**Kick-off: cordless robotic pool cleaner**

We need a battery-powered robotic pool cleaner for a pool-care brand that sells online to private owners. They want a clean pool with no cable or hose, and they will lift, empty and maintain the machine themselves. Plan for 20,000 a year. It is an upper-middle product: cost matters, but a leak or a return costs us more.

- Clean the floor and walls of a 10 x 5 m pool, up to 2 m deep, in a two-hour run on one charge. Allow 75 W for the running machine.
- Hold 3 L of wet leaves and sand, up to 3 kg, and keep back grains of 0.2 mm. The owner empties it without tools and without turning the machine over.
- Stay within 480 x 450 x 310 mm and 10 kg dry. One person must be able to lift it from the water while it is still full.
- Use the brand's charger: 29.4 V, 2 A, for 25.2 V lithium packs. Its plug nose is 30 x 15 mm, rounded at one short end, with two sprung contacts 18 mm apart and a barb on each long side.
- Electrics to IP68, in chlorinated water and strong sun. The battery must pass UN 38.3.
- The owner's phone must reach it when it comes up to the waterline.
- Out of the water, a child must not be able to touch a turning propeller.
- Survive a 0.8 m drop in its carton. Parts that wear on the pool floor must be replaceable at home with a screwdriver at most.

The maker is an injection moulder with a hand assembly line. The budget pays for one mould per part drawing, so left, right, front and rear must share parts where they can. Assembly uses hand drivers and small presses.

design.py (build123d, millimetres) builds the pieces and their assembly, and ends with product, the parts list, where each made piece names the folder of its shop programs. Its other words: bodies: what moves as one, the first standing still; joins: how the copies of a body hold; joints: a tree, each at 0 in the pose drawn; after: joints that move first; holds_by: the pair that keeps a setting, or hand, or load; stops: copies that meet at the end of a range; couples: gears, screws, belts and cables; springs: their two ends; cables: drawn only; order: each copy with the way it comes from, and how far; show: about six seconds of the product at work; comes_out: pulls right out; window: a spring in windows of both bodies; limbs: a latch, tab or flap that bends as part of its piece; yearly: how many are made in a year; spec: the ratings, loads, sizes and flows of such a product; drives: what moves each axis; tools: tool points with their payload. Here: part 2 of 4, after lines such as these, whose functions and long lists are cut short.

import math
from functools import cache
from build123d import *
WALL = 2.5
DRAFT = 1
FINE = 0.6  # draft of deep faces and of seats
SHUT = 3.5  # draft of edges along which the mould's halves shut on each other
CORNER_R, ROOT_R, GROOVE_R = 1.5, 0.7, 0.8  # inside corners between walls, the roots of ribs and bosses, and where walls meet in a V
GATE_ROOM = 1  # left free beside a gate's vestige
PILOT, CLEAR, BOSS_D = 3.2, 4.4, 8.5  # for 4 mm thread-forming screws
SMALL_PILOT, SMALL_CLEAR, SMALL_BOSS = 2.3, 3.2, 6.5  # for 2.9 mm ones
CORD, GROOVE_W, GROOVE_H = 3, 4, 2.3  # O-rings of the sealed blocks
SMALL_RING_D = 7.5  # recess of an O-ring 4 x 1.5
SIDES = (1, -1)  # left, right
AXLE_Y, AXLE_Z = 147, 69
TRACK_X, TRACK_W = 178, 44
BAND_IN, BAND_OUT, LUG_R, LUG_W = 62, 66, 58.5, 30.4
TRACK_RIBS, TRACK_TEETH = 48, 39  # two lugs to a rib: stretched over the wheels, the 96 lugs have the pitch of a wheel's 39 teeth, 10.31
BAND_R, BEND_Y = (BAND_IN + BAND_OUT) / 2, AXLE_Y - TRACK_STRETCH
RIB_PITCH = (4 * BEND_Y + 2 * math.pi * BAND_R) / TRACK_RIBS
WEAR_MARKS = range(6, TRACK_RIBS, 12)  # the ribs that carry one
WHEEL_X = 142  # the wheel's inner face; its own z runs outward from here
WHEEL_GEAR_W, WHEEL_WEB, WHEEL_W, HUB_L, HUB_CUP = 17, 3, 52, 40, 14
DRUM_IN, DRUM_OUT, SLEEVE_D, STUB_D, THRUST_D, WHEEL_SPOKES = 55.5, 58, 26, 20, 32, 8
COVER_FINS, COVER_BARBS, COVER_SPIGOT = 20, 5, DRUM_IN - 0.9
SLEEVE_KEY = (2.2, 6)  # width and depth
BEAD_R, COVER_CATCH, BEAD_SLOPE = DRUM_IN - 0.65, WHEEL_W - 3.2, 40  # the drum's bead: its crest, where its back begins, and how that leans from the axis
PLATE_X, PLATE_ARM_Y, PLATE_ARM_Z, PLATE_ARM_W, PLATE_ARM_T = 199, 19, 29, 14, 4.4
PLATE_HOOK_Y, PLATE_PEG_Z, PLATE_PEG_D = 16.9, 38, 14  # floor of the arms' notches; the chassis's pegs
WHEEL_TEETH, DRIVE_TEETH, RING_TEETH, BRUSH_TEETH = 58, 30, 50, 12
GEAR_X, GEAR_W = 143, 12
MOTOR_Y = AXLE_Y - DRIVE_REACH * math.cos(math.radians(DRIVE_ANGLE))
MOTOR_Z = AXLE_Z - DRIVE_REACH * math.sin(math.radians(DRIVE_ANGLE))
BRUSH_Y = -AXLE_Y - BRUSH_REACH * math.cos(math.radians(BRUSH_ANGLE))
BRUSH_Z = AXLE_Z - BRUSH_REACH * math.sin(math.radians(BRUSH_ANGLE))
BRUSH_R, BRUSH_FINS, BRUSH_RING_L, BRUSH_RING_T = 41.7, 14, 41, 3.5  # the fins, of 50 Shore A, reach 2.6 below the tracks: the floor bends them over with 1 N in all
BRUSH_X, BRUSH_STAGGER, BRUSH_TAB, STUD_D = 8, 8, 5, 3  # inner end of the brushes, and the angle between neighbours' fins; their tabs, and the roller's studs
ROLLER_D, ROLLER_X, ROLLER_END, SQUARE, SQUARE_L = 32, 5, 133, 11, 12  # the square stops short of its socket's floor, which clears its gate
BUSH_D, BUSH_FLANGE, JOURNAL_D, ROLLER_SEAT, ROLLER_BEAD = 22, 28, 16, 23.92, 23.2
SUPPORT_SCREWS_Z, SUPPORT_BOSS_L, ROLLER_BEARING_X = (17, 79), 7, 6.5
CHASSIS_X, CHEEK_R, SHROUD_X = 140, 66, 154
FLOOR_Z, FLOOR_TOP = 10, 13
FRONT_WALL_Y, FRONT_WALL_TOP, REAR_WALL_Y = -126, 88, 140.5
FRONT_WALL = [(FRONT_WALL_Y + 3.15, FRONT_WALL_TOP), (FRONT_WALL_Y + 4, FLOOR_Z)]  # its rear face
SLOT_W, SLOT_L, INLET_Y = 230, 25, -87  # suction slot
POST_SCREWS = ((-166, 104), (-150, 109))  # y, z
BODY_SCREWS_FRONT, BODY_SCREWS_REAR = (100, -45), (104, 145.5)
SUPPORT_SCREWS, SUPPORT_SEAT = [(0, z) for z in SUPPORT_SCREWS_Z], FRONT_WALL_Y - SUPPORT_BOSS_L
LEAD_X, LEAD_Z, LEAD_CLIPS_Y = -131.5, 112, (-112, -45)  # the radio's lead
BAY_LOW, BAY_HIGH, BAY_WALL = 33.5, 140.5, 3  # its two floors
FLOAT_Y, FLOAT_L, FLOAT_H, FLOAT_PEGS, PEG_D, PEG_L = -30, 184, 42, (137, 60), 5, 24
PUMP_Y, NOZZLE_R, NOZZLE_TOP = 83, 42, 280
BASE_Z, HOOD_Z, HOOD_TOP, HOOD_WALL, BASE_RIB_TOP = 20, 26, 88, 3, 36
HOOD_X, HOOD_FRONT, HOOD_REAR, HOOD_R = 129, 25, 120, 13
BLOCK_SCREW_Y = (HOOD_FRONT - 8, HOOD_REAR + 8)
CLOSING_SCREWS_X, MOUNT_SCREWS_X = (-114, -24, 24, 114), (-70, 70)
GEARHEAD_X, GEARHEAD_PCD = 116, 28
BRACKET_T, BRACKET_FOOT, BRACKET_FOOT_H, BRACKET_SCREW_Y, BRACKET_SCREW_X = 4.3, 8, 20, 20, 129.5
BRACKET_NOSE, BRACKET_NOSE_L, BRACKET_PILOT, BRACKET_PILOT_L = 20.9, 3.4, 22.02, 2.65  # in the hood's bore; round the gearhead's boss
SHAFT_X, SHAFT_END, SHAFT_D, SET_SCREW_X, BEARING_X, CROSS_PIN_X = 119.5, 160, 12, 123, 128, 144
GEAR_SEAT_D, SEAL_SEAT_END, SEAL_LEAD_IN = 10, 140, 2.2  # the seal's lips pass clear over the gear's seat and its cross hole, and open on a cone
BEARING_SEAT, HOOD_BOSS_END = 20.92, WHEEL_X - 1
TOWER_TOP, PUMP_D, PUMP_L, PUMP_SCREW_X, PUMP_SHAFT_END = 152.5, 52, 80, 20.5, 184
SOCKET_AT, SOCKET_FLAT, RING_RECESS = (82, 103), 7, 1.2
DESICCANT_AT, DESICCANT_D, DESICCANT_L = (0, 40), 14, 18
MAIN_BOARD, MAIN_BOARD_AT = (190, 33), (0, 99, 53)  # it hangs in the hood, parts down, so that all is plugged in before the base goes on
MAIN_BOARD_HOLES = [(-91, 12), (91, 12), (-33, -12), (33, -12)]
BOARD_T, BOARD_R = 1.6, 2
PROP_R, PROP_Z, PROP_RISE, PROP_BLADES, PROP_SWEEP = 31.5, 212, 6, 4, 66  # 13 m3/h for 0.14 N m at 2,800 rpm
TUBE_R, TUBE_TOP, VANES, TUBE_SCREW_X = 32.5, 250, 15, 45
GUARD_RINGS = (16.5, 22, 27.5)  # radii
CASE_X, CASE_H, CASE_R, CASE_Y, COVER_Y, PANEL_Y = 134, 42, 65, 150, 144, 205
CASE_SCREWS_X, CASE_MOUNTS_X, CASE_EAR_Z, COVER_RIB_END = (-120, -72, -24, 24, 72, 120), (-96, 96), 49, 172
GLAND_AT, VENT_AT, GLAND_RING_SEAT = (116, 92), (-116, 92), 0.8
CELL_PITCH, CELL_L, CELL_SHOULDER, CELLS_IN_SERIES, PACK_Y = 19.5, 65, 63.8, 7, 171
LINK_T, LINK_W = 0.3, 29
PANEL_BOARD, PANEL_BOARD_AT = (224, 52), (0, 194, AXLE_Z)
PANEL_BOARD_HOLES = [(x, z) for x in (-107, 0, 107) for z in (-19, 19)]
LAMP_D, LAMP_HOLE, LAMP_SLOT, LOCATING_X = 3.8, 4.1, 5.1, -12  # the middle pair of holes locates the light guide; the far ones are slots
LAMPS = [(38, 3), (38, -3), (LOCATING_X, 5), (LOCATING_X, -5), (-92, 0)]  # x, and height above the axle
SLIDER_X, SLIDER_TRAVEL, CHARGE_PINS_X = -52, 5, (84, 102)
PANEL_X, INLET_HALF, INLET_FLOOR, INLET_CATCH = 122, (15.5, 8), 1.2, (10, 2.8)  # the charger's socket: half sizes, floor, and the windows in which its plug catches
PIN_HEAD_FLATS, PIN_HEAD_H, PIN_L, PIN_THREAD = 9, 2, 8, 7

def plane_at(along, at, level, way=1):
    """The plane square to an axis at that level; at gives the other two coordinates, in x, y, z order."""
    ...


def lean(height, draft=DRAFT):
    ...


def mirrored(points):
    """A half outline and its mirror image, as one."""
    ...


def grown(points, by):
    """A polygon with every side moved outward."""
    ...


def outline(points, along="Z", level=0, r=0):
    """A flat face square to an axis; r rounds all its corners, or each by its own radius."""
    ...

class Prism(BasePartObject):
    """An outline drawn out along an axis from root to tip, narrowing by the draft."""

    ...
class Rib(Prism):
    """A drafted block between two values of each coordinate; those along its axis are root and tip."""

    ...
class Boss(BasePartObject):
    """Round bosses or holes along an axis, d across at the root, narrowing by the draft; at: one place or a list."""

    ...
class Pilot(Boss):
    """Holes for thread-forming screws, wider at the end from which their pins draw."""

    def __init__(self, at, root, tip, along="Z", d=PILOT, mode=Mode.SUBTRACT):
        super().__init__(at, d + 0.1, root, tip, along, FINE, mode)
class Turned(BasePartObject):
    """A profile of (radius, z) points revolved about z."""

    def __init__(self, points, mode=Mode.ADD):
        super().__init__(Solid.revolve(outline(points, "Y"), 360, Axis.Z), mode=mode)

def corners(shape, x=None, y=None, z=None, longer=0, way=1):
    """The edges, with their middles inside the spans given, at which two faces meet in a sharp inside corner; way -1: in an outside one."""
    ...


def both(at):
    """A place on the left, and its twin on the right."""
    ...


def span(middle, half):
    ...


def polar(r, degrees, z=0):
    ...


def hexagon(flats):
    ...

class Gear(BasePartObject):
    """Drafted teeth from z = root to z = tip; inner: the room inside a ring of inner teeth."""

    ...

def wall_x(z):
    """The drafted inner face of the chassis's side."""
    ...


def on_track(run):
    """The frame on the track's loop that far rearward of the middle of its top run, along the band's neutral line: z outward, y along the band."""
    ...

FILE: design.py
def make_track():
    half = TRACK_W / 2
    with BuildPart() as rib:
        loft([outline(mirrored([(x, -y), (x, y)]), "Z", z) for x, y, z in ((half - 0.3, 3.2, BAND_OUT - 0.8), (half - 3.5, 1.5, AXLE_Z))], ruled=True)
    with BuildPart() as lug:  # the lugs run between the wheel's flange and its cover, with 0.5 of play a side
        loft([outline(mirrored([(x, -y), (x, y)]), "Z", z) for x, y, z in ((LUG_W / 2 + 0.4, 2.9, BAND_IN + 0.8), (LUG_W / 2, 1.9, LUG_R))], ruled=True)
    with BuildPart() as mark:
        Rib((-1.3, 1.3), (1, 7), (BAND_OUT - 1, BAND_OUT + 1.3), draft=5)
    with BuildPart() as track:
        with BuildSketch(Plane.YZ):
            SlotCenterToCenter(2 * BEND_Y, 2 * BAND_OUT)
            SlotCenterToCenter(2 * BEND_Y, 2 * BAND_IN, mode=Mode.SUBTRACT)
        extrude(amount=half, both=True)
        with Locations(*[on_track(RIB_PITCH * (k + 0.25)) for k in range(TRACK_RIBS)]):
            add(rib.part)
        with Locations(*[on_track(RIB_PITCH * (k + 0.5) / 2) for k in range(2 * TRACK_RIBS)]):
            add(lug.part)
        with Locations(*[on_track(RIB_PITCH * (k + 0.25)) for k in WEAR_MARKS]):
            add(mark.part)
    return track.part


def bead_back(r, play=0):
    """A point on the back of the drum's bead, which slopes so that it strips off the core and lets the cover be prised out."""
    return r, COVER_CATCH - play - (r - BEAD_R) / math.tan(math.radians(BEAD_SLOPE))


def make_wheel():
    # One moulding for all four corners: outer teeth for the drive gear, inner ones for the brush gear
    web, hub = WHEEL_GEAR_W + WHEEL_WEB, SLEEVE_D / 2
    with BuildPart() as tooth:
        Prism([(DRUM_OUT - 1.5, -2.1), (BAND_IN - 0.03, -1.6), (BAND_IN - 0.03, 1.6), (DRUM_OUT - 1.5, 2.1)], web - 0.5, WHEEL_W, draft=FINE)
    with BuildPart() as spoke:
        Rib((hub + 1.5, DRUM_IN + 1), (-1, 1), (web - 0.5, HUB_L - 4), draft=FINE)
    with BuildPart() as window:  # the drum floods and drains through these
        Prism([(23, -5), (46.5, -14), (46.5, 14), (23, 5)], web + 0.5, WHEEL_GEAR_W - 0.5, r=3)
    with BuildPart() as wheel:
        Gear(WHEEL_TEETH, WHEEL_GEAR_W, 0)
        Gear(RING_TEETH, 0, WHEEL_GEAR_W, inner=True, mode=Mode.SUBTRACT)
        Turned([(hub - 0.34, 0), (hub + 2.4, 0), (hub + 2.8, WHEEL_GEAR_W), (BAND_IN - 0.02, WHEEL_GEAR_W), (BAND_IN - 0.02, web), (DRUM_OUT + 0.2, web), (DRUM_OUT - 0.2, WHEEL_W),
                (DRUM_IN + 0.4, WHEEL_W), (BEAD_R, WHEEL_W - 2.4), bead_back(BEAD_R), bead_back(DRUM_IN + 0.05), (DRUM_IN - 0.3, web), (hub + 3, web), (hub + 2.7, HUB_L), (hub + 0.7, HUB_L), (hub + 0.22, HUB_L - 0.5)])
        with PolarLocations(0, TRACK_TEETH):
            add(tooth.part)
        with PolarLocations(0, WHEEL_SPOKES):
            add(spoke.part)
        with PolarLocations(0, WHEEL_SPOKES, 180 / WHEEL_SPOKES):
            add(window.part, mode=Mode.SUBTRACT)
    return wheel.part


def make_hub_sleeve():
    # The wheel turns on it, wetted by the pool's water
    r, bore, end = SLEEVE_D / 2, STUB_D / 2, HUB_L + 0.4
    with BuildPart() as sleeve:
        Turned([(bore + 1, -0.3), (r - 0.9, -0.3), (r - 0.56, 0.2), (r, end), (r + 4.5, end), (r + 4.5, end + WALL), (4.7, end + WALL), (4.3, HUB_CUP + WALL),
                (CLEAR / 2, HUB_CUP + WALL), (CLEAR / 2, HUB_CUP), (6.5, HUB_CUP), (6.9, end), (bore + 0.1, end), (bore + 0.66, 0.2)])
        Rib((5.5, bore + 1), span(0, SLEEVE_KEY[0] / 2), (end + 0.5, end - SLEEVE_KEY[1]))  # keyed in the stub axle, so that the wheel's drag can't undo the screw
    return sleeve.part


@cache
def barb_windows():
    """The mould reaches through the wheel cover here to form its barbs."""
    with BuildPart() as window:
        Turned([(COVER_SPIGOT - 0.2, WHEEL_W + 6), bead_back(COVER_SPIGOT - 0.1, 0.1), bead_back(COVER_SPIGOT + 1.5, 0.1), (COVER_SPIGOT + 2.2, WHEEL_W + 6)])
        Rib((0, 70), (-5.9, 5.9), (WHEEL_W + 7, WHEEL_W - 6), draft=SHUT, mode=Mode.INTERSECT)
    with BuildPart() as windows:
        with PolarLocations(0, COVER_BARBS, 180 / COVER_FINS):
            add(window.part)
    return windows.part


def make_wheel_cover():
    # Its barbs snap behind the bead in the wheel's drum, and it keeps the track on
    face, dish, spigot = WHEEL_W + 5, WHEEL_W - 9, COVER_SPIGOT
    with BuildPart() as fin:
        Rib((34, spigot - 1.5), (-0.9, 0.9), (dish + 1, face - 2))
        Turned([(30, dish), (30, face), (35, face - 2), (spigot - 3, dish + 1), (spigot, dish + 1), (spigot, dish)], Mode.SUBTRACT)
    with BuildPart() as barb:
        Turned([(spigot - 1, WHEEL_W - 3), (spigot + 0.8, WHEEL_W - 3), (spigot + 0.8, WHEEL_W - 4.8), (spigot - 1, dish + 0.5)])
        Rib((0, 70), (-5, 5), (dish, WHEEL_W), draft=0, mode=Mode.INTERSECT)
    with BuildPart() as notch:  # a screwdriver prises the cover off here, beside each barb
        Rib((spigot + 0.6, BAND_IN + 1), (-4.5, 4.5), (WHEEL_W, WHEEL_W + 1.6))
    with BuildPart() as cover:
        Turned([(0, face - 0.8), (9, face - 0.8), (11, face), (34, face), (36.5, face - 1.2), (spigot - 3, dish + 2.4), (spigot - 2.2, dish + 2.4), (spigot - 2, face - 2), (BAND_IN - 1.5, face - 2), (BAND_IN - 0.4, face - 3), (BAND_IN - 0.4, WHEEL_W),
                (spigot + 0.1, WHEEL_W), (spigot - 0.1, dish + 1), (spigot - 0.6, dish), (spigot - 3.6, dish), (35, face - 3.2), (33.5, face - 2.4), (11, face - 2.4), (9, face - 3.1), (0, face - 3.1)])
        with PolarLocations(0, COVER_FINS):
            add(fin.part)
        with PolarLocations(0, COVER_BARBS, 180 / COVER_FINS):
            add(barb.part)
        add(barb_windows(), mode=Mode.SUBTRACT)
        with PolarLocations(0, COVER_BARBS, 180 / COVER_FINS + 15):
            add(notch.part, mode=Mode.SUBTRACT)
    return cover.part


def short_rims():
    """The side plate's rims are cut short beside the wheels"""
    with BuildPart() as cut:
        Rib(span(0, LUG_R - 5.5), span(0, 120), (-41, -9), draft=SHUT)
    return cut.part


def make_side_plate():
    # Its own x points up and its z outward; two sockets sit on the chassis's pegs, and the hooks of four arms, 1.4 deep, hold it there
    high, depth, sockets = LUG_R - 1, PLATE_X - CHASSIS_X, both((PLATE_PEG_Z, 0))
    with BuildPart() as plate:
        Rib(span(0, high), span(0, 108), (-40, 0), draft=FINE)
        Boss([(0, AXLE_Y), (0, -AXLE_Y)], 2 * BAND_IN + 3.5, 1, -41, draft=FINE, mode=Mode.SUBTRACT)
        chamfer(plate.edges().group_by(Axis.Z)[-1], 1.2)
        with BuildPart(mode=Mode.SUBTRACT):
            Rib(span(0, high - 2.2), span(0, 105.8), (-41, -WALL), draft=FINE)
            Boss([(0, AXLE_Y), (0, -AXLE_Y)], 2 * BAND_IN + 8, 1, -42, draft=-FINE, mode=Mode.SUBTRACT)
        add(short_rims(), mode=Mode.SUBTRACT)
        Boss(sockets, PLATE_PEG_D + 3.6, -1, -WALL - 8)
        Boss(sockets, PLATE_PEG_D - 0.8, -WALL - 8, -WALL, draft=FINE, mode=Mode.SUBTRACT)
        Boss(sockets, PLATE_PEG_D + 0.6, -WALL - 8, -WALL - 6.5, draft=30, mode=Mode.SUBTRACT)
        for up in (1, -1):
            for way in (1, -1):
                Rib(span(up * PLATE_ARM_Z, PLATE_ARM_W / 2 + 0.6), (way * (PLATE_ARM_Y - PLATE_ARM_T), way * PLATE_ARM_Y), (-1, -depth - 9), draft=FINE)
                catch, edge = -PLATE_X + wall_x(AXLE_Z + up * PLATE_ARM_Z - PLATE_ARM_W / 2 - 0.5), PLATE_HOOK_Y
                for notch in ([(edge, -depth + 0.5), (edge + 3, -depth + 0.5), (edge + 3, catch), (edge, catch)], [(edge + 1.7, catch - 0.5), (edge + 3, catch - 0.5), (edge + 3, -depth - 10), (edge - 0.8, -depth - 10)]):
                    Prism([(way * y, z) for y, z in notch], *span(up * PLATE_ARM_Z, PLATE_ARM_W), "X", 0, mode=Mode.SUBTRACT)
    return plate.part


def stadium(r, x):
    """The outline round both axles, on a plane across them."""
    with BuildSketch(Plane.YZ.offset(x)) as oval:
        with Locations((0, AXLE_Z)):
            SlotCenterToCenter(2 * AXLE_Y, 2 * r)
    return oval.sketch.face()


def make_chassis():
    axles = [(-AXLE_Y, AXLE_Z), (AXLE_Y, AXLE_Z)]
    stub_end, pegs = WHEEL_X + HUB_L + 0.4, [(0, z) for z in span(AXLE_Z, PLATE_PEG_Z)]
    with BuildPart() as side:
        loft([stadium(CHEEK_R + 0.1, CHASSIS_X - 5), stadium(CHEEK_R - 0.3, SHROUD_X)], ruled=True)
        loft([stadium(CHEEK_R - 3, CHASSIS_X), stadium(CHEEK_R - 2.6, SHROUD_X + 1)], ruled=True, mode=Mode.SUBTRACT)  # a shroud round the gears
        Rib((CHASSIS_X - 1, SHROUD_X), span(0, AXLE_Y - 34), (FLOOR_Z - 5, FLOOR_TOP), "X")
        fillet(corners(side), CORNER_R)
        for y in (-72, -42, 0):  # ribs
            Rib((CHASSIS_X - 1, SHROUD_X - 1), span(y, 1.1), (FLOOR_Z + 1, AXLE_Z + CHEEK_R - 1), "X")
        Boss(pegs, PLATE_PEG_D, CHASSIS_X - 1, PLATE_X - WALL, "X", FINE)  # hollow pegs carry the side plate
        Boss(list(POST_SCREWS), BOSS_D, CHASSIS_X - 1, CHASSIS_X + 10, "X")
        Boss(axles, THRUST_D, CHASSIS_X - 1, WHEEL_X - 0.4, "X")  # the whole end of the wheel's hub bears here
        Boss(axles, STUB_D + 1.15, CHASSIS_X - 1, stub_end, "X", 0.8)  # hollow stub axles round a screw boss
        fillet(corners(side, longer=3), ROOT_R)
        Boss(pegs, PLATE_PEG_D - 5, PLATE_X - WALL, CHASSIS_X - 6, "X", FINE, Mode.SUBTRACT)
        Boss(axles, STUB_D - 4, stub_end, CHASSIS_X, "X", FINE, Mode.SUBTRACT)
        for y, z in axles:
            Rib((stub_end + 1, stub_end - SLEEVE_KEY[1] - 0.5), span(y, SLEEVE_KEY[0] / 2 + 0.25), (z, z + STUB_D), "X", mode=Mode.SUBTRACT)
        Boss(axles, BOSS_D, CHASSIS_X - 1, WHEEL_X + HUB_CUP, "X")
        Pilot(axles, WHEEL_X + HUB_CUP + 1, CHASSIS_X - 1, "X")
        Prism([(0, FLOOR_Z), (wall_x(FLOOR_Z), FLOOR_Z), (wall_x(150), 150), (0, 150)], -250, 250, "Y", 0, mode=Mode.SUBTRACT)
        Rib((0, 200), (-250, 250), (FLOOR_Z, -5), draft=0, mode=Mode.SUBTRACT)
        Pilot(list(POST_SCREWS), CHASSIS_X + 11, CHASSIS_X - 6, "X")
        Prism([(MOTOR_Y - 15.5, MOTOR_Z - 15.5), (MOTOR_Y + 15.5, MOTOR_Z - 15.5), (MOTOR_Y + 17, 150), (MOTOR_Y - 17, 150)], CHASSIS_X + 1, CHASSIS_X - 6, "X", r=[15, 15, 0, 0], mode=Mode.SUBTRACT)  # the motor block drops in here
        Rib((SHROUD_X + 1, CHASSIS_X), span(MOTOR_Y, 34), (AXLE_Z + 50, 150), "X", mode=Mode.SUBTRACT)
        Boss((BRUSH_Y, BRUSH_Z), BUSH_D + 0.4, CHASSIS_X + 1, CHASSIS_X - 6, "X", FINE, Mode.SUBTRACT)
        Rib((CHASSIS_X + 1, CHASSIS_X - 6), span(BRUSH_Y, 1.7), (BRUSH_Z, BRUSH_Z + BUSH_D / 2 + 2.3), "X", mode=Mode.SUBTRACT)  # keys the bush
        for up in (1, -1):  # for the side plate's arms
            for way in (1, -1):
                Rib((CHASSIS_X + 1, CHASSIS_X - 6), (way * (PLATE_HOOK_Y - 3.8), way * (PLATE_HOOK_Y + 0.1)), span(AXLE_Z + up * PLATE_ARM_Z, PLATE_ARM_W / 2 + 0.4), "X", mode=Mode.SUBTRACT)
    wide, top = CHASSIS_X - 1.5, BAY_HIGH - BAY_WALL
    mounts = [(x, y) for x in MOUNT_SCREWS_X for y in BLOCK_SCREW_Y]
    battery = [(x, AXLE_Z + way * CASE_EAR_Z) for x in CASE_MOUNTS_X for way in (1, -1)]
    with BuildPart() as chassis:  # floor and cross walls
        add([side.part, side.part.mirror(Plane.YZ)])
        Rib((-wide, wide), (FRONT_WALL_Y + 0.5, REAR_WALL_Y - 0.5), (FLOOR_Z, FLOOR_TOP), draft=0)
        Prism([(FRONT_WALL_Y + 0.2, FLOOR_Z), *FRONT_WALL[::-1], (FRONT_WALL_Y + 1.05, FRONT_WALL_TOP)], -wide, wide, "X", 0)
        Prism([(REAR_WALL_Y - 4, FLOOR_Z), (REAR_WALL_Y, FLOOR_Z), (REAR_WALL_Y, top - 5), (REAR_WALL_Y - 2.7, top - 5)], -wide, wide, "X", 0)
        for s in SIDES:
            Prism([(REAR_WALL_Y - 1, FLOOR_Z), (REAR_WALL_Y + 1.6, FLOOR_Z), (REAR_WALL_Y + 0.3, top - 5), (REAR_WALL_Y - 1, top - 5)], s * (wide - 5), s * wide, "X", 0)
        fillet(corners(chassis, span(0, wide), longer=20) - corners(chassis, span(0, wide - 4), span(REAR_WALL_Y, 1)), CORNER_R)
        for s in SIDES:
            x, y = s * BODY_SCREWS_FRONT[0], BODY_SCREWS_FRONT[1]
            Rib((x - s * 14, s * wide), span(y, 1.1), (FLOOR_TOP - 1, BAY_LOW - 7))
        for y in (INLET_Y + 24, -12, 6):
            Rib((-wide, wide), span(y, 1.1), (FLOOR_TOP - 1, BAY_LOW - 10))
        Boss(both(BODY_SCREWS_FRONT), BOSS_D + 0.5, FLOOR_TOP - 1, BAY_LOW - BAY_WALL)
        Boss(mounts, 14.5, FLOOR_TOP - 1, BASE_Z)
        for y in LEAD_CLIPS_Y:  # clips of the radio's lead
            Rib((LEAD_X + 4.6, -wide - 1), span(y, 2.1), (FLOOR_TOP - 1, LEAD_Z + 5), draft=FINE)
        fillet(corners(chassis, span(0, wide), (FRONT_WALL_Y, REAR_WALL_Y - 1), longer=7), ROOT_R)
        Rib((-16, 16), (FRONT_WALL_Y + 2, FRONT_WALL_Y), (FLOOR_Z, FRONT_WALL_TOP), "Y", 0)  # seat of the roller support
        for x, y in both(BODY_SCREWS_REAR):
            Prism([(x - 4.5, REAR_WALL_Y - 2.3), (x + 4.5, REAR_WALL_Y - 2.3), (x + 4.2, y + 4.2), (x - 4.2, y + 4.2)], top - 12, top, r=[0, 0, 4, 4], draft=0)
        Boss(battery, BOSS_D, REAR_WALL_Y - 1, CASE_Y, "Y")
        Boss(mounts, 9.4, FLOOR_Z, BASE_Z - 3, mode=Mode.SUBTRACT)
        Boss(mounts, CLEAR, FLOOR_Z, BASE_Z + 1, draft=0, mode=Mode.SUBTRACT)
        Pilot(both(BODY_SCREWS_FRONT), BAY_LOW, FLOOR_TOP)
        Pilot(both(BODY_SCREWS_REAR), top + 1, top - 13)
        Pilot(battery, CASE_Y + 1, REAR_WALL_Y - 5, "Y")
        Boss([GLAND_AT, VENT_AT], 28, REAR_WALL_Y + 1, REAR_WALL_Y - 5, "Y", mode=Mode.SUBTRACT)
        Boss(SUPPORT_SCREWS, BOSS_D, FRONT_WALL_Y + 1, SUPPORT_SEAT, "Y")
        Pilot(SUPPORT_SCREWS, SUPPORT_SEAT - 1, FRONT_WALL_Y + 5, "Y")
        for y in LEAD_CLIPS_Y:  # the lead lies in these slots
            Prism([(LEAD_X + x, LEAD_Z + z) for x, z in mirrored([(2.1, -2.25), (2.3, 6)])], y - 3, y + 3, "Y", 0, [2, 0, 0, 2], Mode.SUBTRACT)
        Rib(span(0, SLOT_W / 2 + 2.2), span(INLET_Y, SLOT_L / 2 + 2.2), (FLOOR_TOP + 0.5, FLOOR_Z - 1), r=7, mode=Mode.SUBTRACT)
        Boss([(28 * k, 78) for k in range(-3, 4)], 14, FLOOR_TOP + 1, FLOOR_Z - 1, mode=Mode.SUBTRACT)  # drain holes
        Boss([(30 * k, -30) for k in range(-4, 5)] + [(60 * k, -3) for k in range(-2, 3)], 5, FLOOR_TOP + 1, FLOOR_Z - 1, mode=Mode.SUBTRACT)
    return chassis.part


def make_drive_gear():
    # Its own z runs outward from the inner face of its teeth
    end, r = SHAFT_END - GEAR_X, GEAR_SEAT_D / 2
    with BuildPart() as gear:
        Gear(DRIVE_TEETH, 0, GEAR_W)
        Turned([(r + 2.9, GEAR_W + 1), (r + 3.1, 7), (24.6, 7), (24.8, GEAR_W + 1)], Mode.SUBTRACT)
        Turned([(r + 3, -1), (r + 3.1, 4), (24.6, 4), (24.8, -1)], Mode.SUBTRACT)
        Boss((0, 0), GEAR_SEAT_D + 6, 6, end + WALL, draft=FINE)
        Boss((0, 0), GEAR_SEAT_D + 6, 0, -1.2, draft=0)
        Rib((-4.2, 4.2), (-13, 13), (-1.2, 0), draft=0, r=2)  # cheeks, which shut the cross pin in
        Rib((-4.2, 4.2), (-13, 13), (4.5, 0), draft=FINE, r=2)
        Boss((0, 0), GEAR_SEAT_D + 0.45, -1.3, end, draft=FINE, mode=Mode.SUBTRACT)
        Boss((0, 0), GEAR_SEAT_D + 1.4, -1.2, 0, draft=30, mode=Mode.SUBTRACT)
        Rib((-1.6, 1.6), (-10.4, 10.4), (-1.3, CROSS_PIN_X - GEAR_X + 1.7), draft=FINE, mode=Mode.SUBTRACT)
        Boss((0, 0), CLEAR, 0, end + 3, draft=0, mode=Mode.SUBTRACT)
    return gear.part


def make_brush_gear():
    # Teeth, journal and the square that drives the roller; its own z runs outward from the inner face of its teeth
    shoulder = ROLLER_END - GEAR_X
    with BuildPart() as gear:
        with PolarLocations(0, 1, 180 / BRUSH_TEETH):
            Gear(BRUSH_TEETH, 0, GEAR_W)
        Boss((0, 0), JOURNAL_D, 0, shoulder, draft=FINE)
        Rib(span(0, SQUARE / 2), span(0, SQUARE / 2), (shoulder, shoulder - SQUARE_L), draft=FINE, r=1.5)
        Turned([(0, GEAR_W + 1), (6.6, GEAR_W + 1), (6.4, 2.5), (5, 1.5), (4.8, shoulder + 2.5), (2.5, shoulder + 2.5), (CLEAR / 2, shoulder - 14), (0, shoulder - 14)], Mode.SUBTRACT)
    return gear.part


BUSH_SEAT = wall_x(BRUSH_Z - BUSH_FLANGE / 2) - CHASSIS_X


def make_brush_bush():
    # Outer bearing of the brush; its flange is shut in between the roller and the chassis's side, from whose outer face its own z runs
    end, seat = ROLLER_END + 0.5 - CHASSIS_X, BUSH_SEAT
    with BuildPart() as bush:
        Boss((0, 0), BUSH_FLANGE, seat, end)
        Boss((0, 0), BUSH_D, seat, 0)
        Rib((BUSH_D / 2 - 1, BUSH_D / 2 + 2), (-1.5, 1.5), (seat, 0))
        Boss((0, 0), JOURNAL_D + 0.2, 0, end, draft=FINE, mode=Mode.SUBTRACT)
    return bush.part


def make_brush_roller(grooved=True):
    # A ladder of ribs between a bearing seat and a square socket; its own z is the distance from the robot's middle
    r, socket, seat = ROLLER_D / 2, ROLLER_END - 13.3, ROLLER_BEARING_X
    with BuildPart() as roller:
        Turned([(0, ROLLER_X), (r - 0.8, ROLLER_X), (r, ROLLER_X + 0.8), (r, ROLLER_END - 2), (r + 4, ROLLER_END - 1.4), (r + 4, ROLLER_END), (0, ROLLER_END)])
        Rib((1 - r, -1.8 - r), (-1.5, 1.5), (BRUSH_X, ROLLER_END - 1), "Y", 0)  # key for the brushes
        studs = [(0, BRUSH_X + BRUSH_RING_L * (k + 0.5) / 2) for k in range(6)]  # their tabs button on these
        Boss(studs, STUD_D, r - 1, r + BRUSH_RING_T, "X", 0)
        Boss(studs, STUD_D + 2.6, r + BRUSH_RING_T, r + BRUSH_RING_T + 1.6, "X", 30)
        for way in (1, -1):
            for k in range(8):
                for flank in (1, -1):
                    Rib((flank, flank * (r + 0.5)), (way * (r + 1), way * 1.5), (17 + 12.6 * k, 27.6 + 12.6 * k), "Y", mode=Mode.SUBTRACT)
        Boss((0, 0), 7.6, socket - 15.5, socket, draft=0)
        Turned([(0, ROLLER_X - 1), (12.3, ROLLER_X - 1), (12.3, ROLLER_X), (ROLLER_BEAD / 2, seat - 0.6), (ROLLER_BEAD / 2, seat + 5), (11.1, seat + 5), (11, 14.5), (0, 14.5)], Mode.SUBTRACT)
        if grooved:  # bearing 6802 snaps into a turned groove
            Boss((0, 0), ROLLER_SEAT, seat, seat + 5, draft=0, mode=Mode.SUBTRACT)
        Turned([(9.3, ROLLER_END + 1), (r - 2.3, ROLLER_END + 1), (r - 2.6, socket - 1), (9.6, socket - 1)], Mode.SUBTRACT)
        Rib(span(0, SQUARE / 2 + 0.1), span(0, SQUARE / 2 + 0.1), (ROLLER_END, socket), draft=FINE, r=1.5, mode=Mode.SUBTRACT)
        Pilot((0, 0), socket + 1, socket - 14)
    return roller.part


def make_brush():
    r, step, half, tab = ROLLER_D / 2, 360 / BRUSH_FINS, BRUSH_RING_L / 2, BRUSH_TAB
    with BuildPart() as fin:
        loft([outline(mirrored([(t, end), (t, BRUSH_RING_L - end)]), "Y", reach) for t, end, reach in ((1, 0.3, r + 1.5), (0.55, 0.8, BRUSH_R))], ruled=True)
    with BuildPart() as brush:
        Boss((0, 0), ROLLER_D + 2 * BRUSH_RING_T, 0, BRUSH_RING_L, draft=0)
        with PolarLocations(0, BRUSH_FINS - 1, step - BRUSH_STAGGER / 2 - 90, 360 - step):  # the seam takes the place of one fin
            add(fin.part)
        Boss((0, 0), ROLLER_D - 0.8, -1, BRUSH_RING_L + 1, draft=0, mode=Mode.SUBTRACT)  # stretched round the roller
        Rib((-1.9 - r, 0), (-1.6, 1.6), (-1, BRUSH_RING_L + 1), draft=0, mode=Mode.SUBTRACT)
        seam = [(-tab, -1), (1 - tab, -1), (1 - tab, half - 0.5), (tab, half - 0.5)]  # each end has a tab with a buttonhole
        Prism(seam + [(-y, BRUSH_RING_L - z) for y, z in seam], r - 3, r + BRUSH_RING_T + 1, "X", 0, mode=Mode.SUBTRACT)
        Boss([(0, z) for z in span(half, half / 2)], STUD_D, r - 3, r + BRUSH_RING_T + 1, "X", 0, Mode.SUBTRACT)
    return brush.part


def make_roller_support():
    # It carries the inner bearings of both rollers; its cups sit on the chassis's bosses, and are screwed from the front
    low, high = SUPPORT_SCREWS_Z
    back, front = FRONT_WALL_Y - 0.3, SUPPORT_SEAT - WALL
    with BuildPart() as half:
        Prism([(back - 0.5, low), (back - 0.5, high), (front + 1, high), (front + 1, high - 5.5), (front - 10, high - 6), (BRUSH_Y - 14, BRUSH_Z + 9), (BRUSH_Y - 14, BRUSH_Z - 13), (front - 10, low + 6), (front + 1, low + 5.5), (front + 1, low)],
              0, 1.7, "X", r=[0, 0, 0, 0, 8, 12, 12, 0, 0, 0])
        Rib((0, 7.5), (back - 2.7, back), (low + 7.5, high - 7.5), "X", FINE)
        Boss((BRUSH_Y, BRUSH_Z), 17.6, 1, ROLLER_BEARING_X, "X")
        Boss((BRUSH_Y, BRUSH_Z), 14.9, 1, ROLLER_BEARING_X + 5.3, "X", 0)  # the standing ring of bearing 6802 slips on
        chamfer(half.edges().filter_by(GeomType.CIRCLE).sort_by(Axis.X)[-1], 0.4)
        Boss((BRUSH_Y, BRUSH_Z), 10.2, ROLLER_BEARING_X + 6, 1.2, "X", mode=Mode.SUBTRACT)
    with BuildPart() as support:
        add([half.part, half.part.mirror(Plane.YZ)])
        Boss(SUPPORT_SCREWS, BOSS_D + 4.3, back, front, "Y", 0)
        Boss(SUPPORT_SCREWS, BOSS_D + 0.3, FRONT_WALL_Y, SUPPORT_SEAT, "Y", mode=Mode.SUBTRACT)
        Boss(SUPPORT_SCREWS, CLEAR, SUPPORT_SEAT + 1, front - 1, "Y", 0, Mode.SUBTRACT)
    return support.part

# ---------------------------------------------------------------- motor block and pump

def hood_line(by, root, tip, draft=DRAFT, mode=Mode.ADD):
    """A block on the outline of the hood's wall, which is also the line of its O-ring, grown outward."""
    Rib(span(0, HOOD_X + by), (HOOD_FRONT - by, HOOD_REAR + by), (root, tip), draft=draft, r=HOOD_R + by, mode=mode)


def block_flange(by, root, tip, mode=Mode.ADD):
    Rib(span(0, HOOD_X + 4 + by), (BLOCK_SCREW_Y[0] - 5.5 - by, BLOCK_SCREW_Y[1] + 5.5 + by), (root, tip), r=9 + by, mode=mode)


BLOCK_SCREWS = [(x, y) for x in CLOSING_SCREWS_X + MOUNT_SCREWS_X for y in BLOCK_SCREW_Y]
BRACKET_SCREWS, PAD_X = [(y, MOTOR_Z) for y in span(MOTOR_Y, BRACKET_SCREW_Y)], GEARHEAD_X + BRACKET_FOOT
MAIN_BOARD_SCREWS = [(MAIN_BOARD_AT[0] + x, MAIN_BOARD_AT[1] - y) for x, y in MAIN_BOARD_HOLES]

def make_motor_hood(stock=0):
    """stock: what the mould leaves in the bearing seats, for boring."""
    roof, plate, end, seat = HOOD_TOP - HOOD_WALL, TOWER_TOP - 3.5, HOOD_BOSS_END, BEARING_SEAT / 2 - stock
    pad, board = span(MOTOR_Z, BRACKET_FOOT_H / 2 + 0.5), MAIN_BOARD_AT[2]
    with BuildPart() as room:
        hood_line(-HOOD_WALL, HOOD_Z - 1, roof)
        fillet(room.edges().group_by(Axis.Z)[-1], 1.5)
        Boss((0, PUMP_Y), PUMP_D + 2, roof - 1, plate, draft=FINE)
        fillet(room.edges().group_by(Axis.Z)[-1], ROOT_R)
        for side in SIDES:  # pads for the feet of the motor's bracket
            for y, _ in BRACKET_SCREWS:
                Rib((side * (PAD_X - 0.6), side * (HOOD_X - 1)), span(y, 4.6), (roof + 1, pad[0]), draft=FINE, mode=Mode.SUBTRACT)
                Rib((side * GEARHEAD_X, side * PAD_X), span(y, 6), (pad[0] - 1, pad[1]), draft=0)
        Boss(MAIN_BOARD_SCREWS, SMALL_BOSS + 1.4, roof + 1, board, mode=Mode.SUBTRACT)
        for x, y in MAIN_BOARD_SCREWS[2:]:
            Rib(span(x, 1.3), (y, HOOD_REAR - 1), (roof + 1, board + 3), draft=FINE, mode=Mode.SUBTRACT)
        Rib(span(DESICCANT_AT[0], 1.3), (HOOD_FRONT, DESICCANT_AT[1] + 3), (roof + 1, BASE_Z + HOOD_WALL + DESICCANT_L + 0.2), draft=FINE, mode=Mode.SUBTRACT)  # holds the desiccant down
        fillet(corners(room, span(0, 100), z=(HOOD_Z, HOOD_TOP), longer=5, way=-1), ROOT_R)
    with BuildPart() as hood:
        hood_line(0, HOOD_Z + 1, HOOD_TOP)
        fillet(hood.edges().group_by(Axis.Z)[-1], 4)
        block_flange(0, HOOD_Z, HOOD_Z + 3.5)
        Boss((0, PUMP_Y), PUMP_D + 8.4, HOOD_TOP - 1, TOWER_TOP, draft=FINE)  # tower of the pump motor
        fillet(corners(hood), CORNER_R)
        Boss((0, PUMP_Y), 28.5, TOWER_TOP - 1, TOWER_TOP + 8.5)
        for side in SIDES:
            Boss((MOTOR_Y, MOTOR_Z), 28.6, side * (HOOD_X - 2), side * end, "X")
        fillet(corners(hood), ROOT_R)
        Boss(BLOCK_SCREWS, BOSS_D + 0.3, HOOD_Z + 1, HOOD_Z + 18)
        for x, y in BLOCK_SCREWS:
            Rib(span(x, 1), (y, y + (10 if y < HOOD_FRONT else -10)), (HOOD_Z + 1, HOOD_Z + 16))
        for side in SIDES:
            Boss(BRACKET_SCREWS, 10.6, side * (HOOD_X - 2), side * BRACKET_SCREW_X, "X")
        add(room.part, mode=Mode.SUBTRACT)
        for side in SIDES:  # one bore takes the bracket's nose and bearing 6801; outside them, seal 12 x 22 x 7
            with Locations(plane_at("X", (MOTOR_Y, MOTOR_Z), 0, side)):
                Turned([(0, PAD_X), (seat, PAD_X), (seat, BEARING_X + 5.2 - 0.6 * stock), (10.97, BEARING_X + 5.5), (10.97, end - 0.6), (11.4, end), (0, end)], Mode.SUBTRACT)
            Boss(BRACKET_SCREWS, 4.2, side * BRACKET_SCREW_X, side * (PAD_X - 1), "X", 0, Mode.SUBTRACT)
            Boss(BRACKET_SCREWS, SMALL_RING_D, side * BRACKET_SCREW_X, side * (BRACKET_SCREW_X - RING_RECESS), "X", 0, Mode.SUBTRACT)  # O-rings under the screws' heads
        with Locations((0, PUMP_Y)):  # the motor's pilot, and seal 8 x 22 x 7
            Turned([(0, plate - 1), (11.1, plate - 1), (11.05, plate + 2.2), (6, plate + 2.2), (6, TOWER_TOP + 1), (10.97, TOWER_TOP + 1), (10.97, TOWER_TOP + 8), (11.4, TOWER_TOP + 8.5), (0, TOWER_TOP + 8.5)], Mode.SUBTRACT)
        Boss(both((PUMP_SCREW_X, PUMP_Y)), 4.2, TOWER_TOP, plate - 1, draft=0, mode=Mode.SUBTRACT)
        Boss(both((PUMP_SCREW_X, PUMP_Y)), SMALL_RING_D, TOWER_TOP + 0.1, TOWER_TOP - RING_RECESS, draft=0, mode=Mode.SUBTRACT)  # O-rings under the screws' heads
        with BuildPart(mode=Mode.SUBTRACT):  # M12 panel sockets: a flat keeps each from turning, and an O-ring 16 x 1.5 lies under its flange
            Boss(both(SOCKET_AT), 16.2, HOOD_TOP, roof - 1, draft=0)
            Rib(span(0, HOOD_X), (SOCKET_AT[1] + SOCKET_FLAT + 0.1, HOOD_REAR), (HOOD_TOP, roof - 1), draft=0, mode=Mode.SUBTRACT)
            Boss(both(SOCKET_AT), 19.6, HOOD_TOP + 1, HOOD_TOP - RING_RECESS, draft=0)
        Pilot(BLOCK_SCREWS, HOOD_Z - 1, HOOD_Z + 19)
        Pilot(MAIN_BOARD_SCREWS, board - 1, board + 10, d=SMALL_PILOT)
        Boss(MAIN_BOARD_SCREWS, 4, HOOD_TOP + 1, board + 13.5, mode=Mode.SUBTRACT)  # the board's bosses are cored from outside, blind
    return hood.part


def make_motor_base():
    top = BASE_Z + HOOD_WALL
    with BuildPart() as band:  # it holds the O-ring, and its lip locates the hood
        hood_line(3.9, top - 1, HOOD_Z)
        hood_line(-HOOD_WALL - 0.3, top - 1, HOOD_Z + 3)
        hood_line(-HOOD_WALL - 2, HOOD_Z + 4, top, mode=Mode.SUBTRACT)
        fillet(corners(band, z=span(top, 0.5)), CORNER_R)
    with BuildPart() as ends:  # tall ribs carry the O-ring's push where there is no room for screws
        hood_line(-HOOD_WALL - 0.3, top - 1, BASE_RIB_TOP)
        hood_line(-HOOD_WALL - 3, BASE_RIB_TOP + 1, top, mode=Mode.SUBTRACT)
        fillet(corners(ends), CORNER_R)
        Rib(span(0, 100), (0, 150), (BASE_RIB_TOP + 1, top - 2), mode=Mode.SUBTRACT)
    with BuildPart() as groove:
        hood_line(GROOVE_W / 2, HOOD_Z + 1, HOOD_Z - GROOVE_H, 0)
        hood_line(-GROOVE_W / 2, HOOD_Z + 2, BASE_Z, 0, Mode.SUBTRACT)
    with BuildPart() as base:
        block_flange(0.1, BASE_Z, HOOD_Z)
        block_flange(-1.9, HOOD_Z + 1, top, Mode.SUBTRACT)
        add([band.part, ends.part])
        Boss(BLOCK_SCREWS, 9.6, top - 1, HOOD_Z)
        Boss(DESICCANT_AT, DESICCANT_D + 3.2, top - 1, top + 5)
        Boss(DESICCANT_AT, DESICCANT_D + 0.2, top, top + 6, draft=0, mode=Mode.SUBTRACT)
        for x in (-96, -48, 48, 96):  # against the water's pressure
            Rib(span(x, 1), (HOOD_FRONT + 4, HOOD_REAR - 4), (top - 1, HOOD_Z + 2))
        fillet(corners(base, span(0, 98), (HOOD_FRONT + 20, HOOD_REAR - 20), longer=50), ROOT_R)
        add(groove.part, mode=Mode.SUBTRACT)
        Boss(BLOCK_SCREWS, CLEAR, BASE_Z - 1, HOOD_Z + 1, draft=0, mode=Mode.SUBTRACT)
    return base.part


BRACKET_FEET, BRACKET_END = [(0, y) for y in span(0, BRACKET_SCREW_Y)], BEARING_X - GEARHEAD_X


def make_motor_bracket(stock=0):
    """A bell that centres the gearhead in the bearing's own bore, and is that bearing's shoulder. Its own z runs outward from the gearhead's face, and its x up.
    stock: what the die leaves for turning; such a blank has no holes yet."""
    nose, pilot, shoulder = BRACKET_NOSE / 2, BRACKET_PILOT / 2, BRACKET_END - BRACKET_NOSE_L
    with BuildPart() as bracket:
        Prism(mirrored([(11, -25), (17.5, -11), (17.5, 11), (11, 25)]), 0, BRACKET_T, draft=2, r=4)
        Boss(BRACKET_FEET, BOSS_D, BRACKET_T, BRACKET_FOOT + stock, draft=2)
        for _, y in BRACKET_FEET:
            Rib(span(0, BRACKET_FOOT_H / 2), span(y, 1.4), (BRACKET_T, BRACKET_FOOT + stock), draft=2, r=1.2)
        Boss((0, 0), BRACKET_NOSE + 0.8, BRACKET_T, BRACKET_END)
        fillet(bracket.faces().filter_by(Plane.XY).filter_by_position(Axis.Z, *span(BRACKET_T, 0.1)).face().inner_wires().edges(), 0.4)
        Boss((0, 0), 2 * pilot - 0.6, 0, BRACKET_PILOT_L - 0.3, draft=3.5, mode=Mode.SUBTRACT)
        Boss((0, 0), 18.5, BRACKET_END + 1, 0, draft=2, mode=Mode.SUBTRACT)
        Rib((-14, -7), (-4, 4), (BRACKET_END + 1, BRACKET_T), draft=2, mode=Mode.SUBTRACT)  # the key reaches the set screw through here
        if not stock:
            Turned([(nose + 1, shoulder), (nose, shoulder), (nose, BRACKET_END - 0.4), (nose - 0.4, BRACKET_END), (nose + 1, BRACKET_END)], Mode.SUBTRACT)
            Boss((0, 0), BRACKET_PILOT, 0, BRACKET_PILOT_L, draft=0, mode=Mode.SUBTRACT)
            Boss(GEARHEAD_HOLES, 3.2, 0, BRACKET_FOOT, draft=0, mode=Mode.SUBTRACT)
            Boss(BRACKET_FEET, 4, 0, BRACKET_FOOT, draft=0, mode=Mode.SUBTRACT)
    return bracket.part


COLLAR_D, COLLAR_END, SOCKET_END, END_TAP, END_DRILL = 16, 127.4, 137, 9, 11
SOCKET_D, SOCKET_DRILL, CROSS_PIN_D = 8, 7.8, 3.1
PRESS_SEAT, SEAL_SEAT = SHAFT_D + 0.01, SHAFT_D - 0.02  # under the bearing 6801, and under the seal


def make_output_shaft():
    """Its own z is the distance from the robot's middle. Its bearing sets its place; it slides on the gearhead's 8 mm shaft, on whose flat a set screw then bears."""
    r, collar, seat = SHAFT_D / 2, COLLAR_D / 2, GEAR_SEAT_D / 2
    point = lambda d: d / 2 / math.tan(math.radians(59))
    with BuildPart() as shaft:
        Turned([(4.3, SHAFT_X), (collar - 0.3, SHAFT_X), (collar, SHAFT_X + 0.3), (collar, COLLAR_END), (r + 1.2, COLLAR_END), (r + 1.2, BEARING_X), (PRESS_SEAT / 2, BEARING_X), (PRESS_SEAT / 2, BEARING_X + 5.2), (SEAL_SEAT / 2, BEARING_X + 5.7),
                (SEAL_SEAT / 2, SEAL_SEAT_END), (seat, SEAL_SEAT_END + SEAL_LEAD_IN), (seat, SHAFT_END - 0.6), (seat - 0.6, SHAFT_END), (2, SHAFT_END), (2, SHAFT_END - END_TAP), (1.65, SHAFT_END - END_TAP), (1.65, SHAFT_END - END_DRILL), (0, SHAFT_END - END_DRILL - point(3.3)),
                (0, SOCKET_END + 0.6 + point(SOCKET_DRILL)), (SOCKET_DRILL / 2, SOCKET_END + 0.6), (SOCKET_DRILL / 2, SOCKET_END), (SOCKET_D / 2, SOCKET_END), (SOCKET_D / 2, SHAFT_X + 0.3)])
        Boss((0, SET_SCREW_X), 4, 0, collar + 1, "X", 0, Mode.SUBTRACT)
        Boss((0, CROSS_PIN_X), CROSS_PIN_D, -r, r, "Y", 0, Mode.SUBTRACT)  # the pin slips in
    return shaft.part


def blade_height(angle):
    return PROP_Z + PROP_RISE * angle / PROP_SWEEP


def make_propeller():
    """It turns anticlockwise as seen from above; each blade rises from its leading edge, clockwise."""
    sections = []
    for k, (tip, fat) in enumerate(((25, 0.5), (29.5, 0.85), (PROP_R - 0.2, 1), (PROP_R, 1), (PROP_R, 0.95), (PROP_R - 0.6, 0.75), (27.5, 0.5))):
        angle = PROP_SWEEP * k / 6
        z, root = blade_height(angle), PROP_Z - 3
        skirt = [(6, root), (7.3, root), (7.3 + lean(z - root, 2), z - 2.1 * fat)]  # gives the hub draft under the blade
        sections.append(Face(Wire.make_polygon([polar(r, -angle, h) for r, h in (*skirt, (tip, z - fat), (tip, z + fat), (6, z + 2.2 * fat))])))
    with BuildPart() as blade:
        loft(sections)
    seat, foot = PUMP_SHAFT_END, TOWER_TOP + 12
    with BuildPart() as propeller:
        Turned([(0, foot), (6.4, foot), (7.2, PROP_Z), (6.85, PROP_Z + PROP_RISE + 4), (0, PROP_Z + PROP_RISE + 4)])
        with PolarLocations(0, PROP_BLADES):
            add(blade.part)
        Boss((0, 0), 9.6, PROP_Z + PROP_RISE + 5, seat + 3, draft=FINE, mode=Mode.SUBTRACT)
        Boss((0, 0), CLEAR, seat + 4, seat - 1, draft=0, mode=Mode.SUBTRACT)
        with BuildPart(mode=Mode.SUBTRACT):  # the motor's shaft, with its flat
            Boss((0, 0), 8.5, foot, seat, draft=FINE)
            Rib((3.03, 6), (-5, 5), (seat, seat - 14), draft=FINE, mode=Mode.SUBTRACT)
    return propeller.part


VANE_Z = TUBE_TOP - 20


def make_outlet_tube():
    foot = BAY_HIGH
    with BuildPart() as vane:
        Rib((5, TUBE_R + 1.5), (-0.8, 0.8), (VANE_Z, TUBE_TOP), draft=FINE)
    with BuildPart() as tube:
        Turned([(TUBE_R + 1.4, foot), (TUBE_R + 7.5, foot), (TUBE_R + 7.5, foot + 2.4), (TUBE_R + 3.4, foot + 2.6), (TUBE_R + 2.5, TUBE_TOP - 2.7), (TUBE_R + 6.6, TUBE_TOP - 2.4), (TUBE_R + 6.6, TUBE_TOP), (TUBE_R + 0.25, TUBE_TOP), (TUBE_R, VANE_Z), (TUBE_R + 1, foot + 0.5)])
        for side in SIDES:  # ears for its screws
            Prism([(side * x, y) for x, y in ((TUBE_R + 2.5, -7), (TUBE_SCREW_X + 5, -5), (TUBE_SCREW_X + 5, 5), (TUBE_R + 2.5, 7))], foot, foot + WALL, draft=0, r=[0, 4, 4, 0])
        Prism([tuple(polar(6.8, 60 * k))[:2] for k in range(6)], VANE_Z, TUBE_TOP, draft=FINE)
        with PolarLocations(0, VANES):
            add(vane.part)
        for r in GUARD_RINGS:  # with the vanes they leave no gap over 5.1, too narrow for a child's finger
            Turned([(r - 0.5, VANE_Z), (r + 0.5, VANE_Z), (r + 0.45, VANE_Z + 5), (r - 0.45, VANE_Z + 5)])
        Prism([tuple(polar(4.8, 60 * k))[:2] for k in range(6)], TUBE_TOP + 1, VANE_Z + 2, draft=FINE, mode=Mode.SUBTRACT)
        Boss((0, 0), 3, VANE_Z + 3, VANE_Z - 1, draft=0, mode=Mode.SUBTRACT)
        Boss(both((TUBE_SCREW_X, 0)), CLEAR, foot + 4, foot - 1, draft=0, mode=Mode.SUBTRACT)
        with BuildPart(mode=Mode.SUBTRACT):  # the filtered water enters here, by slots too low for a child's finger
            for side in SIDES:
                for row in range(8):
                    for way in (1, -1):
                        Rib((side * 40, side * 10), (way * 2, way * 28), span(148.5 + 7.3 * row, 2.6), "X", r=2)
    return tube.part


def make_float():
    """Closed-cell foam under each shoulder of the body, so that the robot sinks upright and level; its origin lies between its holes."""
    with BuildPart() as foam:
        Rib((-10, 40), span(0, FLOAT_L / 2), (-FLOAT_H, 0), draft=2)
        Prism([(-20, -FLOAT_H), (24, -FLOAT_H), (23.8, 4 - FLOAT_H), (8.5, 0), (-20, 0)], -FLOAT_L, FLOAT_L, "Y", 0, mode=Mode.INTERSECT)
        Boss([(0, y) for y in span(0, FLOAT_PEGS[1])], PEG_D - 0.6, 0.5, -PEG_L - 1, mode=Mode.SUBTRACT)
    return foam.part


def bare_board(size, holes):
    with BuildPart() as board:
        with BuildSketch():
            RectangleRounded(*size, BOARD_R)
            with Locations(*holes):
                Circle(SMALL_CLEAR / 2, mode=Mode.SUBTRACT)
        extrude(amount=BOARD_T)
    return board.part


def make_main_board():
    return bare_board(MAIN_BOARD, MAIN_BOARD_HOLES)


# ---------------------------------------------------------------- battery block

CASE_SCREWS = [(x, AXLE_Z + way * CASE_EAR_Z) for x in CASE_SCREWS_X for way in (1, -1)]
CASE_MOUNTS = [(x, AXLE_Z + way * CASE_EAR_Z) for x in CASE_MOUNTS_X for way in (1, -1)]
PANEL_BOARD_SCREWS = [(PANEL_BOARD_AT[0] + x, AXLE_Z + z) for x, z in PANEL_BOARD_HOLES]
LAMP_SPOTS = [(x, AXLE_Z + z) for x, z in LAMPS]
CHARGE_PINS = [(x, AXLE_Z) for x in CHARGE_PINS_X]
HOLDER_X, HOLDER_Y, HOLDER_LIP = CELL_PITCH * CELLS_IN_SERIES / 2 + 1.5, CELL_PITCH + 1.5, 1.8
INLET_X = sum(CHARGE_PINS_X) / 2
BEZEL_Y, BEZEL_X, BEZEL_H, BEZEL_ROOM, BEZEL_SCREW_SEAT, BEZEL_GATE_W = PANEL_Y - 1, 31, 11, 3.4, 4, 2.5
BEZEL_SCREWS = [(x, AXLE_Z) for x in span(SLIDER_X, 25)]
SLIDER_HALF, SLIDER_H, MAGNET_COVER = 14.5, 6.9, 0.8
SLIDER_SPRING_D, SLIDER_SPRING_WIRE, SLIDER_SPRING_L = 3, 0.35, 14
SLIDER_SPRINGS = [(BEZEL_Y + BEZEL_ROOM / 2, z) for z in span(AXLE_Z, SLIDER_H + 0.1)]  # y, z


def case_line(by, root, tip, draft=DRAFT, mode=Mode.ADD):
    """A block on the outline of the battery shell's wall, grown outward."""
    Rib(span(0, CASE_X + by), (root, tip), span(AXLE_Z, CASE_H + by), "Y", draft, 10 + by, mode)


def case_form(wall):
    with BuildPart() as form:
        case_line(-wall, CASE_Y - wall / 3, AXLE_Y + CASE_R + 2, FINE)
        Boss((AXLE_Y, AXLE_Z), 2 * (CASE_R - wall), -150, 150, "X", 0, Mode.INTERSECT)
        Rib(span(0, PANEL_X + wall), (220, PANEL_Y - wall), span(AXLE_Z, 45), "Y", 10, mode=Mode.SUBTRACT)  # the control panel
    return form.part


def make_battery_shell():
    inner = PANEL_Y - HOOD_WALL
    with BuildPart() as room:
        add(case_form(HOOD_WALL))
        fillet(corners(room, y=(CASE_Y + 10, 220), way=-1) - corners(room, span(0, PANEL_X + 3), z=span(AXLE_Z, CASE_H - 6), way=-1), CORNER_R)
        Boss(PANEL_BOARD_SCREWS, SMALL_BOSS, inner + 1, PANEL_BOARD_AT[1] + BOARD_T, "Y", mode=Mode.SUBTRACT)
        Boss(BEZEL_SCREWS, SMALL_BOSS, inner + 1, BEZEL_Y - 7.5, "Y", mode=Mode.SUBTRACT)
        for x in CHARGE_PINS_X:  # a fork keeps each ring terminal from turning
            for u in span(x, 3.1):
                Rib(span(u, 0.8), (inner + 1, inner - 3), (AXLE_Z - 14, AXLE_Z - 9), "Y", mode=Mode.SUBTRACT)
        for x, _ in both((2 * CELL_PITCH, 0)):  # stops of the pack
            for way in (1, -1):
                Rib(span(x, 1.1), (215, PACK_Y + HOLDER_Y + 0.1), (AXLE_Z + way * 27.5, AXLE_Z + way * 41), "Y", FINE, mode=Mode.SUBTRACT)
    with BuildPart() as shell:
        add(case_form(0))
        Rib(span(0, CASE_X + 2), (CASE_Y, CASE_Y + 3), span(AXLE_Z, CASE_EAR_Z + 7), "Y", r=9)
        fillet(corners(shell, y=span(CASE_Y + 3, 0.5)), CORNER_R)
        Boss(CASE_SCREWS, BOSS_D, CASE_Y + 1, CASE_Y + 13, "Y")
        fillet(corners(shell, y=span(CASE_Y + 3, 0.5)), ROOT_R)
        add(room.part, mode=Mode.SUBTRACT)
        Pilot(CASE_SCREWS, CASE_Y - 1, CASE_Y + 14, "Y")
        Boss(CASE_MOUNTS, CLEAR, CASE_Y - 1, CASE_Y + 4, "Y", 0, Mode.SUBTRACT)
        Boss(PANEL_BOARD_SCREWS, SMALL_PILOT, PANEL_BOARD_AT[1], inner + 0.8, "Y", 0, Mode.SUBTRACT)
        # The charger's plug fits one way round, and its two barbs catch in windows that also drain the socket
        (wide, high), floor, mouth = INLET_HALF, PANEL_Y + INLET_FLOOR, AXLE_Y + CASE_R
        inlet = [(INLET_X + x, AXLE_Z + z) for x, z in mirrored([(wide, -high), (wide, high)])]
        Prism(grown(inlet, 2.1), PANEL_Y - 0.5, mouth, "Y", r=[3, 3, high + 1.6, high + 1.6])
        Prism(inlet, mouth, floor, "Y", r=[1, 1, high - 0.5, high - 0.5], mode=Mode.SUBTRACT)
        Rib(span(INLET_X, INLET_CATCH[0] / 2), (floor, floor + INLET_CATCH[1]), span(AXLE_Z, high + 3), draft=0, mode=Mode.SUBTRACT)
        for x, z in CHARGE_PINS:  # the pins' heads can't turn
            Prism([(x + u, z + v) for u, v in hexagon(PIN_HEAD_FLATS + 0.2)], floor, PANEL_Y, "Y", 0, mode=Mode.SUBTRACT)
        Boss(CHARGE_PINS, 4.1, inner - 1, PANEL_Y + 1, "Y", 0, Mode.SUBTRACT)
        with BuildSketch(Plane.XZ.offset(-PANEL_Y)):
            for x, z in LAMP_SPOTS:
                with Locations((x, z)):
                    if x == LOCATING_X:
                        Circle(LAMP_HOLE / 2)
                    else:
                        SlotOverall(LAMP_SLOT, LAMP_HOLE)
        extrude(amount=HOOD_WALL, mode=Mode.SUBTRACT)
        Boss(CHARGE_PINS, SMALL_RING_D, PANEL_Y + 1, PANEL_Y - RING_RECESS, "Y", 0, Mode.SUBTRACT)
        Rib(span(SLIDER_X, BEZEL_X + 0.2), (PANEL_Y + 1, BEZEL_Y), span(AXLE_Z, BEZEL_H + 0.2), "Y", 0, 8.2, Mode.SUBTRACT)
        Rib(span(SLIDER_X, BEZEL_GATE_W / 2 + GATE_ROOM), (PANEL_Y + 1, BEZEL_Y), (AXLE_Z - BEZEL_H - 0.2 - GATE_ROOM, AXLE_Z), "Y", 0, 1, Mode.SUBTRACT)  # clears the bezel's gate
        Boss(BEZEL_SCREWS, SMALL_PILOT, BEZEL_Y, BEZEL_Y - 6.1, "Y", 0, Mode.SUBTRACT)  # blind, so that the shell stays tight
    return shell.part


def make_battery_cover():
    face = COVER_Y + HOOD_WALL
    with BuildPart() as band:
        case_line(2.2, face - 1, CASE_Y)
        case_line(-HOOD_WALL - 0.8, face - 1, CASE_Y + 3)
        case_line(-HOOD_WALL - 2.3, CASE_Y + 4, face, mode=Mode.SUBTRACT)
        fillet(corners(band, y=span(face, 0.5)), CORNER_R)
    with BuildPart() as ends:  # tall ribs carry the O-ring's push where there is no room for screws
        case_line(-HOOD_WALL - 0.8, face - 1, COVER_RIB_END)
        case_line(-HOOD_WALL - 3, COVER_RIB_END + 1, face, mode=Mode.SUBTRACT)
        fillet(corners(ends), CORNER_R)
        Rib(span(0, 100), (COVER_RIB_END + 1, face - 2), (0, 150), "Y", mode=Mode.SUBTRACT)
    with BuildPart() as groove:
        case_line(GROOVE_W / 2 - 1.5, CASE_Y + 1, CASE_Y - GROOVE_H, 0)
        case_line(-GROOVE_W / 2 - 1.5, CASE_Y + 2, COVER_Y, 0, Mode.SUBTRACT)
    with BuildPart() as cover:
        Rib(span(0, CASE_X + 2.4), (COVER_Y, face), span(AXLE_Z, CASE_EAR_Z + 7), "Y", r=9)
        add([band.part, ends.part])
        Boss(CASE_SCREWS, 10.6, face - 1, CASE_Y, "Y")
        for side in SIDES:  # a fence and two rails for the pack
            Rib((side * (HOLDER_X + 0.1), side * (HOLDER_X + 2.1)), (face - 1, CASE_Y + 9), span(AXLE_Z, CELL_L / 2 - 1), "Y")
            Rib(span(0, HOLDER_X + 1), (face - 1, PACK_Y - HOLDER_Y), span(AXLE_Z + side * 28, 1), "Y")
        fillet(corners(cover, span(0, HOLDER_X + 3), span(face, 0.5), span(AXLE_Z, CELL_L / 2), 50), ROOT_R)
        for side in SIDES:
            for x in (-CELL_PITCH * 2, CELL_PITCH * 2):
                Rib(span(x, 1), (face - 1, CASE_Y + 4.5), (AXLE_Z + side * (CELL_L / 2 + HOLDER_LIP + 0.05), AXLE_Z + side * (CASE_H - 4.5)), "Y")
        add(groove.part, mode=Mode.SUBTRACT)
        Boss(CASE_SCREWS, CLEAR, COVER_Y - 1, CASE_Y + 1, "Y", 0, Mode.SUBTRACT)
        Boss(CASE_MOUNTS, BOSS_D + 0.4, COVER_Y - 1, face + 0.5, "Y", 0, Mode.SUBTRACT)
        Boss([GLAND_AT, VENT_AT], 12.2, COVER_Y - 1, face + 1, "Y", 0, Mode.SUBTRACT)  # gland M12, and the relief vent M12, which blows into the chassis
        Boss([GLAND_AT, VENT_AT], 14.6, COVER_Y - 1, COVER_Y + GLAND_RING_SEAT, "Y", 0, Mode.SUBTRACT)  # their O-rings
    return cover.part


CELL_SPOTS = [(CELL_PITCH * (k - (CELLS_IN_SERIES - 1) / 2), way * CELL_PITCH / 2) for k in range(CELLS_IN_SERIES) for way in (1, -1)]


def make_cell_holder():
    """The 18650 cells end at its z = 0, under two lips; the links lie between the lips."""
    with BuildPart() as holder:
        Rib(span(0, HOLDER_X), span(0, HOLDER_Y), (0, -10), draft=FINE, r=10)
        Boss(CELL_SPOTS, 18.7, -10, 0, draft=FINE, mode=Mode.SUBTRACT)
        for way in (1, -1):
            Rib(span(0, HOLDER_X - 10), (way * (LINK_W / 2 + 0.5), way * HOLDER_Y), (0, HOLDER_LIP), draft=0)
        Boss([(x + CELL_PITCH / 2, y) for x, _ in CELL_SPOTS[:-2:2] for y in (-CELL_PITCH - 0.5, 0, CELL_PITCH + 0.5)], 6, -11, 0, draft=FINE, mode=Mode.SUBTRACT)
        Boss(both((HOLDER_X - 4, 0)), 3.4, -11, 0, draft=FINE, mode=Mode.SUBTRACT)
    return holder.part


LINK_LAP, LINK_HOLE, END_LINK_L, END_LINK_HOLE = 6, 2, 24, 14
LINK_L = CELL_PITCH + 2 * LINK_LAP


def make_cell_link():
    """It joins two pairs of cells; the balance wire is soldered in its hole."""
    with BuildPart() as link:
        with BuildSketch():
            RectangleRounded(LINK_L, LINK_W, 2)
            Circle(LINK_HOLE / 2, mode=Mode.SUBTRACT)
        extrude(amount=LINK_T)
    return link.part
